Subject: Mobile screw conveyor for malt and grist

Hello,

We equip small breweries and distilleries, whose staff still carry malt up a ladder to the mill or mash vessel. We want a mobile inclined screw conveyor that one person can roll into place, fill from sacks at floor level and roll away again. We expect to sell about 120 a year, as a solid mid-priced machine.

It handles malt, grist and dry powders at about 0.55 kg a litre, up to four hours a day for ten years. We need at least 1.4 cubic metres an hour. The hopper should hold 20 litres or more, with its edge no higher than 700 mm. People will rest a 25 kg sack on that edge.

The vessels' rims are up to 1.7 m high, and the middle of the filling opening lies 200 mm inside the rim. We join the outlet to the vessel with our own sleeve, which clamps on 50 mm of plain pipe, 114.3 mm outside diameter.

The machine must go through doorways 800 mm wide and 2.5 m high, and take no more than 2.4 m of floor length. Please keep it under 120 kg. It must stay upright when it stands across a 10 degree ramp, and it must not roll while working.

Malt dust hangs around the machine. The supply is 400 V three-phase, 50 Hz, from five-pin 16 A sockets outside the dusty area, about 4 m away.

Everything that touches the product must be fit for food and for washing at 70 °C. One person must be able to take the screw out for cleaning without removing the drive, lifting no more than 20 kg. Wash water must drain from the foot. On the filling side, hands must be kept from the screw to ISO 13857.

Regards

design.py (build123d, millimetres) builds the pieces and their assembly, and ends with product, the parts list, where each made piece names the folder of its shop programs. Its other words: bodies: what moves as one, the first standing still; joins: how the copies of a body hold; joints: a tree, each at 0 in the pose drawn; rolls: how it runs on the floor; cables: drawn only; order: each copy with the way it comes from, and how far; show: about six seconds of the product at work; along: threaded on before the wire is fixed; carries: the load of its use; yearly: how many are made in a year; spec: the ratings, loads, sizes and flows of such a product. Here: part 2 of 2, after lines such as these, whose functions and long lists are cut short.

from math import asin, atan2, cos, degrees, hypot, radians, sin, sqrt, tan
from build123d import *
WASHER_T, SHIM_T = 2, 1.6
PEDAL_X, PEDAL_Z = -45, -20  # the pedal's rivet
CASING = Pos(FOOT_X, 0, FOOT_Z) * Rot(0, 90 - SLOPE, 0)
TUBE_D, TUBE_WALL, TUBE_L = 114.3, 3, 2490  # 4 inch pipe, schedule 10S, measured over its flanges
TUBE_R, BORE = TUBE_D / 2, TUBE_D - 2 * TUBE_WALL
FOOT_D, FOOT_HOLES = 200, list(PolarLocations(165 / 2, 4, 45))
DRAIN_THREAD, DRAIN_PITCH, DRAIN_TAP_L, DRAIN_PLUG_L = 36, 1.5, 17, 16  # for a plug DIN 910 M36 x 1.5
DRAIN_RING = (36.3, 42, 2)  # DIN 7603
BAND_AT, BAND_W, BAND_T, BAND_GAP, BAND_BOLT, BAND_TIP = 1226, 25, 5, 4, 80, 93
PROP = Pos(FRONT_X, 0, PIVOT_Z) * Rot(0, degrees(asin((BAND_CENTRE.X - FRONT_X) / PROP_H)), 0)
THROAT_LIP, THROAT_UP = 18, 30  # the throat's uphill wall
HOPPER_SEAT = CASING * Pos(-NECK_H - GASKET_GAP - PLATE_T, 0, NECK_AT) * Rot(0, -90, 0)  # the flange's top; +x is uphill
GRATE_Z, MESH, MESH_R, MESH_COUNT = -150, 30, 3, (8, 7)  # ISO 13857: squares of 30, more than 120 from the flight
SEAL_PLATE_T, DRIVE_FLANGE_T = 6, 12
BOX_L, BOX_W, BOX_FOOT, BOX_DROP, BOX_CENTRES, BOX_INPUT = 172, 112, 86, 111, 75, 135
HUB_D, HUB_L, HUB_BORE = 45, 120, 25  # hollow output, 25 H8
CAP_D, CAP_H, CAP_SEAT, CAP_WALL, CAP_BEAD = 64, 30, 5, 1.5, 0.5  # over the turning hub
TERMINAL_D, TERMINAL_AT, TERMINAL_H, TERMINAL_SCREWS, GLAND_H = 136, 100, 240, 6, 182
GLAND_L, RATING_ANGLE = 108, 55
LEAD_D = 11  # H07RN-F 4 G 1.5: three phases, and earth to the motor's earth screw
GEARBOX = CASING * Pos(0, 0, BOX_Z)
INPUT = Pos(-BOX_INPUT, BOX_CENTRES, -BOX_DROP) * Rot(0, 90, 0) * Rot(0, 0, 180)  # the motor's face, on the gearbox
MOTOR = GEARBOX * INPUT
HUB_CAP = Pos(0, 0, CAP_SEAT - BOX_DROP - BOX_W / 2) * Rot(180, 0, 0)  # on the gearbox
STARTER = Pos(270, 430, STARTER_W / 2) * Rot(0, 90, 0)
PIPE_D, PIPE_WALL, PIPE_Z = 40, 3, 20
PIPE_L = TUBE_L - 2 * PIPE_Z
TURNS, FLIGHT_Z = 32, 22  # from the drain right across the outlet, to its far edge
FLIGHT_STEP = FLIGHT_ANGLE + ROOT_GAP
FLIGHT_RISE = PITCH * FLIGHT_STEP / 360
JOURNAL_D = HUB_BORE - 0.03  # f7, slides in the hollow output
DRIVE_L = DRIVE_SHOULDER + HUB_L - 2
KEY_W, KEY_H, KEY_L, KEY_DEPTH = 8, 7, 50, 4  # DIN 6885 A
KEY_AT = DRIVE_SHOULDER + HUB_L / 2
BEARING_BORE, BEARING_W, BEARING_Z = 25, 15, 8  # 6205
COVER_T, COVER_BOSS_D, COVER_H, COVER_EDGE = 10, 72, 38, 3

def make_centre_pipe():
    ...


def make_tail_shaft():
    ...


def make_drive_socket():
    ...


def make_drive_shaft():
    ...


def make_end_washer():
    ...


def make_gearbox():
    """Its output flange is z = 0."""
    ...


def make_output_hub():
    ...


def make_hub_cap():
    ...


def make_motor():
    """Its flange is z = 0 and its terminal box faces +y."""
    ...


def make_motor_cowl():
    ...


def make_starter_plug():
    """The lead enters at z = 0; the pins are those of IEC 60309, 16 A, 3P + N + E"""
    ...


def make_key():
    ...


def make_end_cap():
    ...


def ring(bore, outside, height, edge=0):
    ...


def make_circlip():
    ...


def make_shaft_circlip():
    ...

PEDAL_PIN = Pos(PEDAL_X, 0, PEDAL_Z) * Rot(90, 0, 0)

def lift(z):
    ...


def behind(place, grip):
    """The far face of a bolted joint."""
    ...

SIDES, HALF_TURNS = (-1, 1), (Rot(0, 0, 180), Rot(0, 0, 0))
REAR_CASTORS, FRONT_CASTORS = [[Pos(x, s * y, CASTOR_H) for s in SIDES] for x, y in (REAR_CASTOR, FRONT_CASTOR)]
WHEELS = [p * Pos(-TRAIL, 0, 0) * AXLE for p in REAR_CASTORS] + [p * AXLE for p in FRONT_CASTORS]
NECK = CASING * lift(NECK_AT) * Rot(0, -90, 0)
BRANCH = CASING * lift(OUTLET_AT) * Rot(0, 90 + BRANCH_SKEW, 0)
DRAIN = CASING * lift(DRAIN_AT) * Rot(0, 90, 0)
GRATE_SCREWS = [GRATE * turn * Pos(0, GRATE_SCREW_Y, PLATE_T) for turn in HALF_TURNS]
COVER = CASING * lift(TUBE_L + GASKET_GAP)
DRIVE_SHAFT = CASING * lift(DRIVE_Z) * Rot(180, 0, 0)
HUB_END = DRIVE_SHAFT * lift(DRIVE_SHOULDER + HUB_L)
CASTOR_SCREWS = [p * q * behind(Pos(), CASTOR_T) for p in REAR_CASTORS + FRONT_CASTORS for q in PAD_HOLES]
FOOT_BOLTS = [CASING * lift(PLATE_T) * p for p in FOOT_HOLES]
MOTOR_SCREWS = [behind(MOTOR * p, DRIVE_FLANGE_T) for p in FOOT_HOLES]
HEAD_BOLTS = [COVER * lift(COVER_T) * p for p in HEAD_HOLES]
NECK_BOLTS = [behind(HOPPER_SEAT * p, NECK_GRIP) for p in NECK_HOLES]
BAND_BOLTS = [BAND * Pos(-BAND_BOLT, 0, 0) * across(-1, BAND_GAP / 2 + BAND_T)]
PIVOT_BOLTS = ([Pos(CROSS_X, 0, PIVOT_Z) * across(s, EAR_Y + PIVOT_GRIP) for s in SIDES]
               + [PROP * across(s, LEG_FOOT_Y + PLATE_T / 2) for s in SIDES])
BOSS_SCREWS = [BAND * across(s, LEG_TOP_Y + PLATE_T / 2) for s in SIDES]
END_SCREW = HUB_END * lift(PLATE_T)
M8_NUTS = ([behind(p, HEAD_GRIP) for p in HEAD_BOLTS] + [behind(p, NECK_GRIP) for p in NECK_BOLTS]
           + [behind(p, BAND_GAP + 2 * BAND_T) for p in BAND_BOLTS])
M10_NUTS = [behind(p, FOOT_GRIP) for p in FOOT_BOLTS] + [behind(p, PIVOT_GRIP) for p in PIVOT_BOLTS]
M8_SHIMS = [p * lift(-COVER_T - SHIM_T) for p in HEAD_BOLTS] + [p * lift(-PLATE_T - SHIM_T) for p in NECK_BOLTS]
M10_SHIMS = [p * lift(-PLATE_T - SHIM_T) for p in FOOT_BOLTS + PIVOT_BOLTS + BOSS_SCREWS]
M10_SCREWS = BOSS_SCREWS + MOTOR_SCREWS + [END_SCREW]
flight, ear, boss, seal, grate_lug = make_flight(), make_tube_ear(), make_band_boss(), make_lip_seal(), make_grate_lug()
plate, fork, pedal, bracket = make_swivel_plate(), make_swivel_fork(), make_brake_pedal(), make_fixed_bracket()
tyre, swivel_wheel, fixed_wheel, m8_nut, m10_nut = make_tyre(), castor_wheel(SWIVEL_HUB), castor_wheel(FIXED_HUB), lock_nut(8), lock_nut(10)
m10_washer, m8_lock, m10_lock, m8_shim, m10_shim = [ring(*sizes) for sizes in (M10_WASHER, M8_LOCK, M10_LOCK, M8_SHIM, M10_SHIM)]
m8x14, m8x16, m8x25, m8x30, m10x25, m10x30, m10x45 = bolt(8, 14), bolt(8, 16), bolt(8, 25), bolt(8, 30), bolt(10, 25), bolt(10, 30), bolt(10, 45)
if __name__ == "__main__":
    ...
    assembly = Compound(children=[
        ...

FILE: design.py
        COVER * lift(BEARING_Z) * ring(BEARING_BORE, 33.6, BEARING_W, 0.5),  # Bearing inner ring-1
        COVER * lift(BEARING_Z + BEARING_W) * make_circlip(),  # Circlip-1

        COVER * lift(BEARING_Z + BEARING_W) * make_shaft_circlip(),  # Shaft circlip-1
        COVER * lift(COVER_H) * make_end_cap(),  # End cap-1
        CASING * lift(PIPE_Z) * make_centre_pipe(),  # Centre pipe-1
        *[CASING * lift(FLIGHT_Z + i * FLIGHT_RISE) * Rot(0, 0, i * FLIGHT_STEP) * flight for i in range(TURNS)],  # Flight
        CASING * lift(PIPE_Z + PIPE_L) * make_tail_shaft(),  # Tail shaft-1
        CASING * behind(lift(PIPE_Z), 0) * make_drive_socket(),  # Drive socket-1
        DRIVE_SHAFT * make_drive_shaft(),  # Drive shaft-1
        DRIVE_SHAFT * Pos(JOURNAL_D / 2 - KEY_DEPTH, 0, KEY_AT) * Rot(0, 90, 0) * make_key(),  # Key-1
        HUB_END * make_end_washer(),  # End washer-1
        GEARBOX * make_gearbox(),  # Gearbox-1
        GEARBOX * lift(-BOX_DROP - HUB_L / 2) * make_output_hub(),  # Output hub-1
        MOTOR * make_motor(),  # Motor-1
        MOTOR * make_motor_cowl(),  # Motor cowl-1
        GEARBOX * HUB_CAP * make_hub_cap(),  # Hub cap-1
        STARTER * make_starter_plug(),  # Starter plug-1
        *[p * plate for p in REAR_CASTORS],  # Swivel plate
        *[p * fork for p in REAR_CASTORS],  # Swivel fork
        *[p * Pos(PEDAL_X, 0, PEDAL_Z) * pedal for p in REAR_CASTORS],  # Brake pedal
        *[p * tyre for p in WHEELS[:2]],  # Swivel tyre
        *[p * swivel_wheel for p in WHEELS[:2]],  # Swivel wheel
        *[p * bracket for p in FRONT_CASTORS],  # Fixed bracket
        *[p * tyre for p in WHEELS[2:]],  # Fixed tyre
        *[p * fixed_wheel for p in WHEELS[2:]],  # Fixed wheel
        *[p * lift(WASHER_T) * m8x14 for p in CASTOR_SCREWS],  # Castor screw
        *[p * lift(WASHER_T) * m8x16 for p in GRATE_SCREWS],  # Grate screw
        *[p * m8x30 for p in HEAD_BOLTS],  # Cover bolt
        *[p * m8x25 for p in NECK_BOLTS + BAND_BOLTS],  # Clamp bolt
        *[p * m10x45 for p in FOOT_BOLTS],  # Foot bolt
        *[p * m10x30 for p in PIVOT_BOLTS],  # Pivot bolt
        *[p * lift(WASHER_T) * m10x25 for p in M10_SCREWS],  # Screw
        *[p * m8_lock for p in CASTOR_SCREWS + GRATE_SCREWS],  # M8 lock washer
        *[p * m10_lock for p in M10_SCREWS],  # M10 lock washer
        *[p * m8_shim for p in M8_SHIMS],  # M8 shim
        *[p * m10_shim for p in M10_SHIMS],  # M10 shim
        *[p * m8_nut for p in M8_NUTS],  # M8 nut
        *[p * m10_washer for p in M10_NUTS],  # M10 washer
        *[p * lift(WASHER_T) * m10_nut for p in M10_NUTS],  # M10 nut
    ])


# ---- Product

def copies(name, *numbers):
    return [f"{name}-{n}" for n in numbers]


def way(place, sign=1):
    return list(place.z_axis.direction * sign)


def put(names, direction, travel):
    return {"put": names, "from": direction, "travel": travel}


def each(name, first, places, travel, aside=None):
    """Fasteners go on along their own axes; in a tight place they come from the side first."""
    return [{"put": [f"{name}-{first + i}"], "path": [way(place, travel), aside]} if aside else put([f"{name}-{first + i}"], way(place), travel)
            for i, place in enumerate(places)]


def m10_nuts(first, places, aside=None):
    return each("M10 washer", first, places, 21, aside) + each("M10 nut", first, places, 19, aside)


def m10_screws(first, places):
    return each("M10 lock washer", first, places, 10) + each("Screw", first, places, 26)


def lead(place, point, heading):
    return ["frame", list((place * Pos(point)).position), list((Rot(place.orientation) * Pos(heading)).position)]


def hinge(name, on, place, **more):
    return {"name": name, "type": "hinge", "on": on, "moves": name, "at": list(place.position), "axis": way(place), **more}


def made(name, finish, material="stainless steel 304"):
    return {"folder": name.lower().replace(" ", "_"), "material": material, "finish": finish}


def stainless(standard):
    return {"bought": standard, "material": "stainless steel 304", "finish": "stainless steel"}


def unit(name, material, finish, grams, **more):
    return {"bought": name, "material": material, "finish": finish, "grams": grams, **more}


GEARED_MOTOR = "worm geared motor, flameproof, three-phase, 0.75 kW 400 V, 10:1, 140 rpm, 45 N m, hollow output 25, flange 200 with leak hole"
STARTER_PLUG = "CEE plug 16 A 400 V 3P+N+E with motor protection switch: on-off, overload 1.6 to 2.5 A, no-volt release, phase inverter, IP44"
SWIVEL_CASTOR = "swivel castor with brake, 75 x 25 red PU tread, plate 77 x 67 for M8, height 100, 75 kg"
FIXED_CASTOR = "fixed castor, 75 x 25 red PU tread, plate 77 x 67 for M8, height 100, 75 kg"
BEARING = "deep-groove ball bearing 6205-2RS C3, 25 x 52 x 15, sealed and greased for life"
FLIGHTS = copies("Flight", *range(1, TURNS + 1))
PANELS = ["Front panel-1", "Left panel-1", "Rear panel-1", "Right panel-1"]
X, Y, Z, UPHILL, DOWNHILL = [1, 0, 0], [0, 1, 0], [0, 0, 1], way(CASING), way(CASING, -1)

WELDS = [  # TIG. The tube's flanges are welded on a mandrel, square to 0.2; the flight along both sides, and the screw is then straightened to 0.5
    *[(f"Side rail-{n}", f"{rail} rail-1") for n in (1, 2) for rail in ("Rear", "Cross", "Front")],
    *[pair for n in (1, 2) for pair in (
        (f"Castor pad-{n}", f"Side rail-{n}"), (f"Castor pad-{n}", "Rear rail-1"), (f"Castor pad-{n + 2}", f"Side rail-{n}"),
        (f"Castor pad-{n + 2}", "Front rail-1"), (f"Lug-{n}", "Cross rail-1"), (f"Lug-{n + 2}", "Front rail-1"),
        (f"Leg-{n}", "Lower rung-1"), (f"Leg-{n}", "Upper rung-1"), (f"Leg cap-{n}", f"Leg-{n}"), (f"Leg cap-{n + 2}", f"Leg-{n}"),
        (f"Lug-{n + 4}", f"Leg cap-{n}"), (f"Lug-{n + 6}", f"Leg cap-{n + 2}"), (f"Band boss-{n}", "Band-1"),
        (f"Tube ear-{n}", "Tube-1"), (f"Tube ear-{n}", "Foot flange-1"))],
    *[(name, "Tube-1") for name in ("Foot flange-1", "Head flange-1", "Neck-1", "Branch-1", "Drain socket-1", "Band stop-1")],
    ("Neck flange-1", "Neck-1"), ("Spout-1", "Branch-1"), ("Spout grid-1", "Spout-1"), ("Grate lug-1", "Right panel-1"), ("Grate lug-2", "Left panel-1"),
    *[(name, "Hopper flange-1") for name in PANELS], *zip(PANELS, PANELS[1:] + PANELS[:1]),
    *[(name, "Centre pipe-1") for name in ("Drive socket-1", "Tail shaft-1", *FLIGHTS)], *zip(FLIGHTS, FLIGHTS[1:])]

product = {
    "name": "Mobile inclined screw conveyor",
    "yearly": 120,
    "pieces": {
        **{name: made(name, "stainless steel") for name in (
            "Side rail", "Rear rail", "Front rail", "Cross rail", "Castor pad", "Lug", "Leg", "Leg cap", "Lower rung", "Upper rung",
            "Band", "Band boss", "Seal plate", "End washer")},
        **{name: made(name, "polished stainless steel") for name in (
            "Tube", "Foot flange", "Head flange", "Tube ear", "Neck", "Neck flange", "Branch", "Spout", "Spout grid", "End cover", "Hopper flange",
            "Front panel", "Left panel", "Rear panel", "Right panel", "Grate", "Grate lug", "Band stop", "Drain socket",
            "Centre pipe", "Flight", "Tail shaft", "Drive socket")},
        "Drive shaft": made("Drive shaft", "stainless steel", "stainless steel 420"),
        **{name: made(name, "white silicone", "silicone") for name in ("Neck gasket", "Foot gasket", "Head gasket")},
        "Gearbox": unit(GEARED_MOTOR, "aluminium", "#1d4590 paint", 8000, threads=[
            {"male": False, "d": 10, "pitch": 1.5, "from": list((INPUT * p).position), "to": list((INPUT * p * lift(DRIVE_FLANGE_T)).position)}
            for p in FOOT_HOLES]),
        "Output hub": unit(GEARED_MOTOR, "steel C45", "steel", 1000),
        "Motor": unit(GEARED_MOTOR, "cast iron", "#1c2e3e paint", 21000),
        "Motor cowl": unit(GEARED_MOTOR, "mild steel", "#16242f paint", 700),
        "Hub cap": unit("snap-in cover 64 for the worm gearbox's hollow output", "PP", "black plastic", 12),
        "Starter plug": unit(STARTER_PLUG, "PA6", "dark grey plastic", 650),
        "Swivel plate": unit(SWIVEL_CASTOR, "zinc steel", "zinc steel", 153),
        "Swivel fork": unit(SWIVEL_CASTOR, "zinc steel", "zinc steel", 232),
        "Brake pedal": unit(SWIVEL_CASTOR, "zinc steel", "zinc steel", 40),
        "Swivel tyre": unit(SWIVEL_CASTOR, "TPU", "#7a1620 plastic", 35),
        "Swivel wheel": unit(SWIVEL_CASTOR, "PA6", "black plastic", 55),
        "Fixed bracket": unit(FIXED_CASTOR, "zinc steel", "zinc steel", 203),
        "Fixed tyre": unit(FIXED_CASTOR, "TPU", "#7a1620 plastic", 35),
        "Fixed wheel": unit(FIXED_CASTOR, "PA6", "black plastic", 55),

        "Lip seal": unit("dry-running rotary shaft seal 35 x 52 x 7, springless PTFE lip in a stainless case, food grade", "PTFE", "white plastic", 25),
        "End cap": unit("end cap seal EC 52 x 7, nbr on steel", "rubber", "black rubber", 20),
        "Drain plug": unit("screw plug DIN910 M36x1.5, stainless, hexagon head 24", "stainless steel 304", "stainless steel", 225, threads=[
            {"male": True, "d": DRAIN_THREAD, "pitch": DRAIN_PITCH, "from": [0, 0, -DRAIN_RING[2]], "to": [0, 0, -DRAIN_PLUG_L]}]),
        "Drain ring": unit("flat sealing ring DIN 7603 36 x 42 x 2, PTFE", "PTFE", "white plastic", 2),
        "Shaft circlip": unit("shaft circlip DIN 471 25 x 1.2, groove 23.9 x 1.3", "spring steel", "blackened steel", 2, flexible=True),
        "Circlip": unit("bore circlip DIN 472 52 x 2, groove 55 x 2.15", "spring steel", "blackened steel", 8, flexible=True),
        "Key": unit("parallel key DIN6885 A 8 x 7 x 50, steel C45", "steel C45", "bright steel", 21),
        "Bearing outer ring": unit(BEARING, "bearing steel 100Cr6", "bright steel", 90),
        "Bearing inner ring": unit(BEARING, "bearing steel 100Cr6", "bright steel", 40),
        "Grate screw": stainless("ISO4017 M8x16"),
        "Castor screw": stainless("ISO4017 M8x14"),
        "Cover bolt": stainless("ISO4017 M8x30"),
        "Clamp bolt": stainless("ISO4017 M8x25"),
        "Foot bolt": stainless("ISO4017 M10x45"),

        "Pivot bolt": stainless("ISO4017 M10x30"),
        "Screw": stainless("ISO4017 M10x25"),
        "M8 lock washer": stainless("wedge lock washer pair M8, DIN 25201-4, 8.7 x 13.5 x 2"),
        "M10 lock washer": stainless("wedge lock washer pair M10, DIN 25201-4, 10.7 x 16.6 x 2"),
        "M8 shim": stainless("ISO7089 M8"),
        "M10 shim": stainless("small washer M10, ISO 7092, 10.5 x 18 x 1.6"),
        "M8 nut": stainless("ISO7040 M8"),
        "M10 washer": stainless("ISO7089 M10"),
        "M10 nut": stainless("ISO7040 M10")},
    "bodies": {
        "frame": ["Side rail-1"],
        "screw": ["Centre pipe-1", *FLIGHTS, "Drive socket-1", "Drive shaft-1", "Tail shaft-1", "Shaft circlip-1", "Key-1",
                  "End washer-1", "M10 lock washer-7", "Screw-7", "Output hub-1", "Bearing inner ring-1"],
        **{f"swivel {n}": [f"Swivel fork-{n}"] for n in (1, 2)},
        **{f"brake {n}": [f"Brake pedal-{n}"] for n in (1, 2)},
        **{f"rear wheel {n}": [f"Swivel wheel-{n}", f"Swivel tyre-{n}"] for n in (1, 2)},
        **{f"front wheel {n}": [f"Fixed wheel-{n}", f"Fixed tyre-{n}"] for n in (1, 2)}},
    "joins": [*[[a, b, "weld"] for a, b in WELDS],
              ["Lip seal-1", "Seal plate-1", "press"], ["Lip seal-2", "End cover-1", "press"], ["End cap-1", "End cover-1", "press"],
              ["Bearing inner ring-1", "Tail shaft-1", "press"], ["Shaft circlip-1", "Tail shaft-1", "snap"],
              ["Circlip-1", "End cover-1", "snap"], ["Hub cap-1", "Gearbox-1", "snap"], ["Band-1", "Tube-1", "clamp"]],
    "joints": [
        hinge("screw", "frame", CASING),
        *[joint for n, castor in zip((1, 2), REAR_CASTORS) for joint in (
            hinge(f"swivel {n}", "frame", castor),
            hinge(f"brake {n}", f"swivel {n}", castor * PEDAL_PIN, range=[0, 15], holds_by=[f"Brake pedal-{n}", f"Swivel fork-{n}"]),
            hinge(f"rear wheel {n}", f"swivel {n}", WHEELS[n - 1]), hinge(f"front wheel {n}", "frame", WHEELS[n + 1]))]],
    "rolls": {"along": X, "wheels": [[f"{end} wheel {n}", f"{kind} tyre-{n}"] for end, kind in (("rear", "Swivel"), ("front", "Fixed")) for n in (1, 2)]},
    "cables": [{"d": LEAD_D, "finish": "black rubber", "through": [  # 5 m long, to a socket outside the dust, and picked up for rolling
        lead(MOTOR, (0, GLAND_H, -TERMINAL_AT - GLAND_L), (0, 0, -1)), lead(MOTOR, (-60, 150, -275), (-1, -1, 0)),
        lead(MOTOR, (-100, 0, -235), (0, -2, 1)), lead(Pos(), (80, 330, 130), (1, 1, -2)), lead(STARTER, (0, 0, 0), (0, 0, 1))]}],
    "order": [
        {"put": ["Cross rail-1"]}, put(["Side rail-1"], [0, -1, 0], 50), put(["Side rail-2"], Y, 50),
        put(["Rear rail-1", "Front rail-1"], Z, 50), put(copies("Lug", 1, 2, 3, 4), Z, 20), put(copies("Castor pad", 1, 2, 3, 4), [0, 0, -1], 20),
        *[put([f"{name}-{n}" for name in names], [0, 0, -1], 20) for n in (1, 2) for names in (
            ("Swivel plate", "Swivel fork", "Brake pedal", "Swivel wheel", "Swivel tyre"), ("Fixed bracket", "Fixed wheel", "Fixed tyre"))],
        *[step for n, place in enumerate(CASTOR_SCREWS) for step in (
            put([f"M8 lock washer-{n + 1}"], [0, SIDES[n % 2], 0], 40), *each("Castor screw", n + 1, [place], 15, [0, 40 * SIDES[n % 2], 0]))],
        {"group": "band", "steps": [{"put": ["Band-1"]}, put(["Band boss-1"], [0, -1, 0], 20), put(["Band boss-2"], Y, 20)]},
        {"group": "spout", "steps": [{"put": ["Spout-1"]}, put(["Spout grid-1"], [0, 0, -1], 20)]},
        {"group": "seal plate", "steps": [{"put": ["Seal plate-1"]}, put(["Lip seal-1"], UPHILL, 15)]},
        {"group": "drive shaft", "steps": [{"put": ["Drive shaft-1"]}, put(["Key-1"], way(DRAIN), 10)]},
        {"group": "drive", "steps": [
            {"put": ["Gearbox-1", "Output hub-1", "Motor-1", "Motor cowl-1"]}, *m10_screws(3, MOTOR_SCREWS), put(["@drive shaft"], UPHILL, DRIVE_L),
            put(["End washer-1"], DOWNHILL, 10), *m10_screws(7, [END_SCREW]), put(["Hub cap-1"], DOWNHILL, CAP_H), put(["@seal plate"], UPHILL, 70)]},
        {"group": "casing", "steps": [
            {"put": ["Tube-1"]}, put(["Band stop-1"], way(DRAIN), 20), put(["@band"], DOWNHILL, BAND_AT + BAND_W),
            put(["Neck-1"], way(NECK), 60), put(["Neck flange-1"], way(NECK), 20), put(["Drain socket-1"], way(DRAIN), 20),
            put(["Branch-1"], way(BRANCH), 60), put(["@spout"], [0, 0, -1], 50), put(["Head flange-1"], UPHILL, 20),
            put(["Foot flange-1"], DOWNHILL, 20), put(copies("Tube ear", 1, 2), way(DRAIN), 60),
            put(["Drain ring-1"], way(DRAIN), 20), put(["Drain plug-1"], way(DRAIN), 20),
            put(["Foot gasket-1"], DOWNHILL, 20), put(copies("M10 shim", 1, 2, 3, 4), DOWNHILL, 10), put(["@drive"], DOWNHILL, 70),
            *each("Foot bolt", 1, FOOT_BOLTS, 47),
            *m10_nuts(1, M10_NUTS[:2], [0, 120, 0]), *m10_nuts(3, M10_NUTS[2:4])]},
        put(["@casing"], Z, 200), put(copies("M10 shim", 5, 6), X, 60),
        *each("Pivot bolt", 1, PIVOT_BOLTS[:2], 32), *m10_nuts(5, M10_NUTS[4:6], [120, 0, 0]),
        {"group": "prop", "steps": [
            {"put": ["Leg-1"]}, put(["Lower rung-1", "Upper rung-1"], Y, 30), put(["Leg-2"], Y, 30),
            put(copies("Leg cap", 1, 2), way(PROP, -1), 20), put(copies("Leg cap", 3, 4), way(PROP), 20),
            put(copies("Lug", 5, 6), way(PROP, -1), 20), put(copies("Lug", 7, 8), way(PROP), 20)]},
        put(["@prop"], X, 120), put(copies("M10 shim", 7, 8, 9, 10), X, 40),
        *each("Pivot bolt", 3, PIVOT_BOLTS[2:], 32), *m10_nuts(7, M10_NUTS[6:], [60, 0, 0]), *m10_screws(1, BOSS_SCREWS),
        *each("Clamp bolt", 5, BAND_BOLTS, 27), *each("M8 nut", 9, M8_NUTS[8:], 17),
        {"group": "cover", "steps": [{"put": ["End cover-1"]}, put(["Lip seal-2"], DOWNHILL, 15)]},
        {"group": "screw", "steps": [
            {"put": ["Centre pipe-1"]}, *[put([name], UPHILL, PIPE_L - i * FLIGHT_RISE) for i, name in enumerate(FLIGHTS)],
            put(["Drive socket-1"], DOWNHILL, 60), put(["Tail shaft-1"], UPHILL, 60), put(["@cover"], UPHILL, 40),
            put(["Bearing outer ring-1", "Bearing inner ring-1"], UPHILL, 35), put(["Shaft circlip-1"], UPHILL, 20), put(["Circlip-1"], UPHILL, 20),
            put(["End cap-1"], UPHILL, 10)]},
        put(["Head gasket-1"], UPHILL, 20), put(copies("M8 shim", 1, 2, 3, 4), UPHILL, 10),
        put(["@screw"], UPHILL, TUBE_L),  # the screw is turned until the socket drops onto the hexagon
        *each("Cover bolt", 1, HEAD_BOLTS, 32), *each("M8 nut", 1, M8_NUTS[:4], 17),
        {"group": "hopper", "steps": [
            {"put": ["Front panel-1"]}, put(["Left panel-1"], Y, 30), put(["Right panel-1"], [0, -1, 0], 30), put(["Rear panel-1"], [-1, 0, 0], 30),
            put(["Hopper flange-1"], way(NECK, -1), 30), put(copies("Grate lug", 1, 2), Z, -GRATE_Z)]},
        put(["Neck gasket-1"], way(NECK), 20), put(copies("M8 shim", 5, 6, 7, 8), way(NECK), 10), put(["@hopper"], way(NECK), 20),
        *[put([f"M8 nut-{n + 5}"], [0, SIDES[n % 2], 0], 60) for n in range(4)], *each("Clamp bolt", 1, NECK_BOLTS, 27),
        put(["Grate-1"], Z, -GRATE_Z), *each("M8 lock washer", 17, GRATE_SCREWS, 10), *each("Grate screw", 1, GRATE_SCREWS, 20),
        put(["Starter plug-1"], Z, 100)],
    "carries": [{"on": PANELS, "newtons": 250}],  # a sack of malt
    "show": [{"move": {"roll": 300}, "seconds": 1.5}, {"move": {"brake 1": 15, "brake 2": 15}, "seconds": 0.5},
             {"move": {"screw": -3360}, "seconds": 4, "steady": True}],
    "spec": {
        "volts": 400, "watts": 750,
        "loads": [{"joint": "screw", "newton_metres": 45}],
        # 1.6 cubic metres an hour, from the hopper's throat to the tube's outlet, under which the spout is open but for its grid of 30 mm squares; 25 passes between pipe and tube
        "flows": [{"of": "malt", "bar": 0, "in": list((HOPPER_SEAT * lift(THROAT_LIP / 2)).position), "out": list((BRANCH * lift(TUBE_R)).position), "bore": 25}]},
}
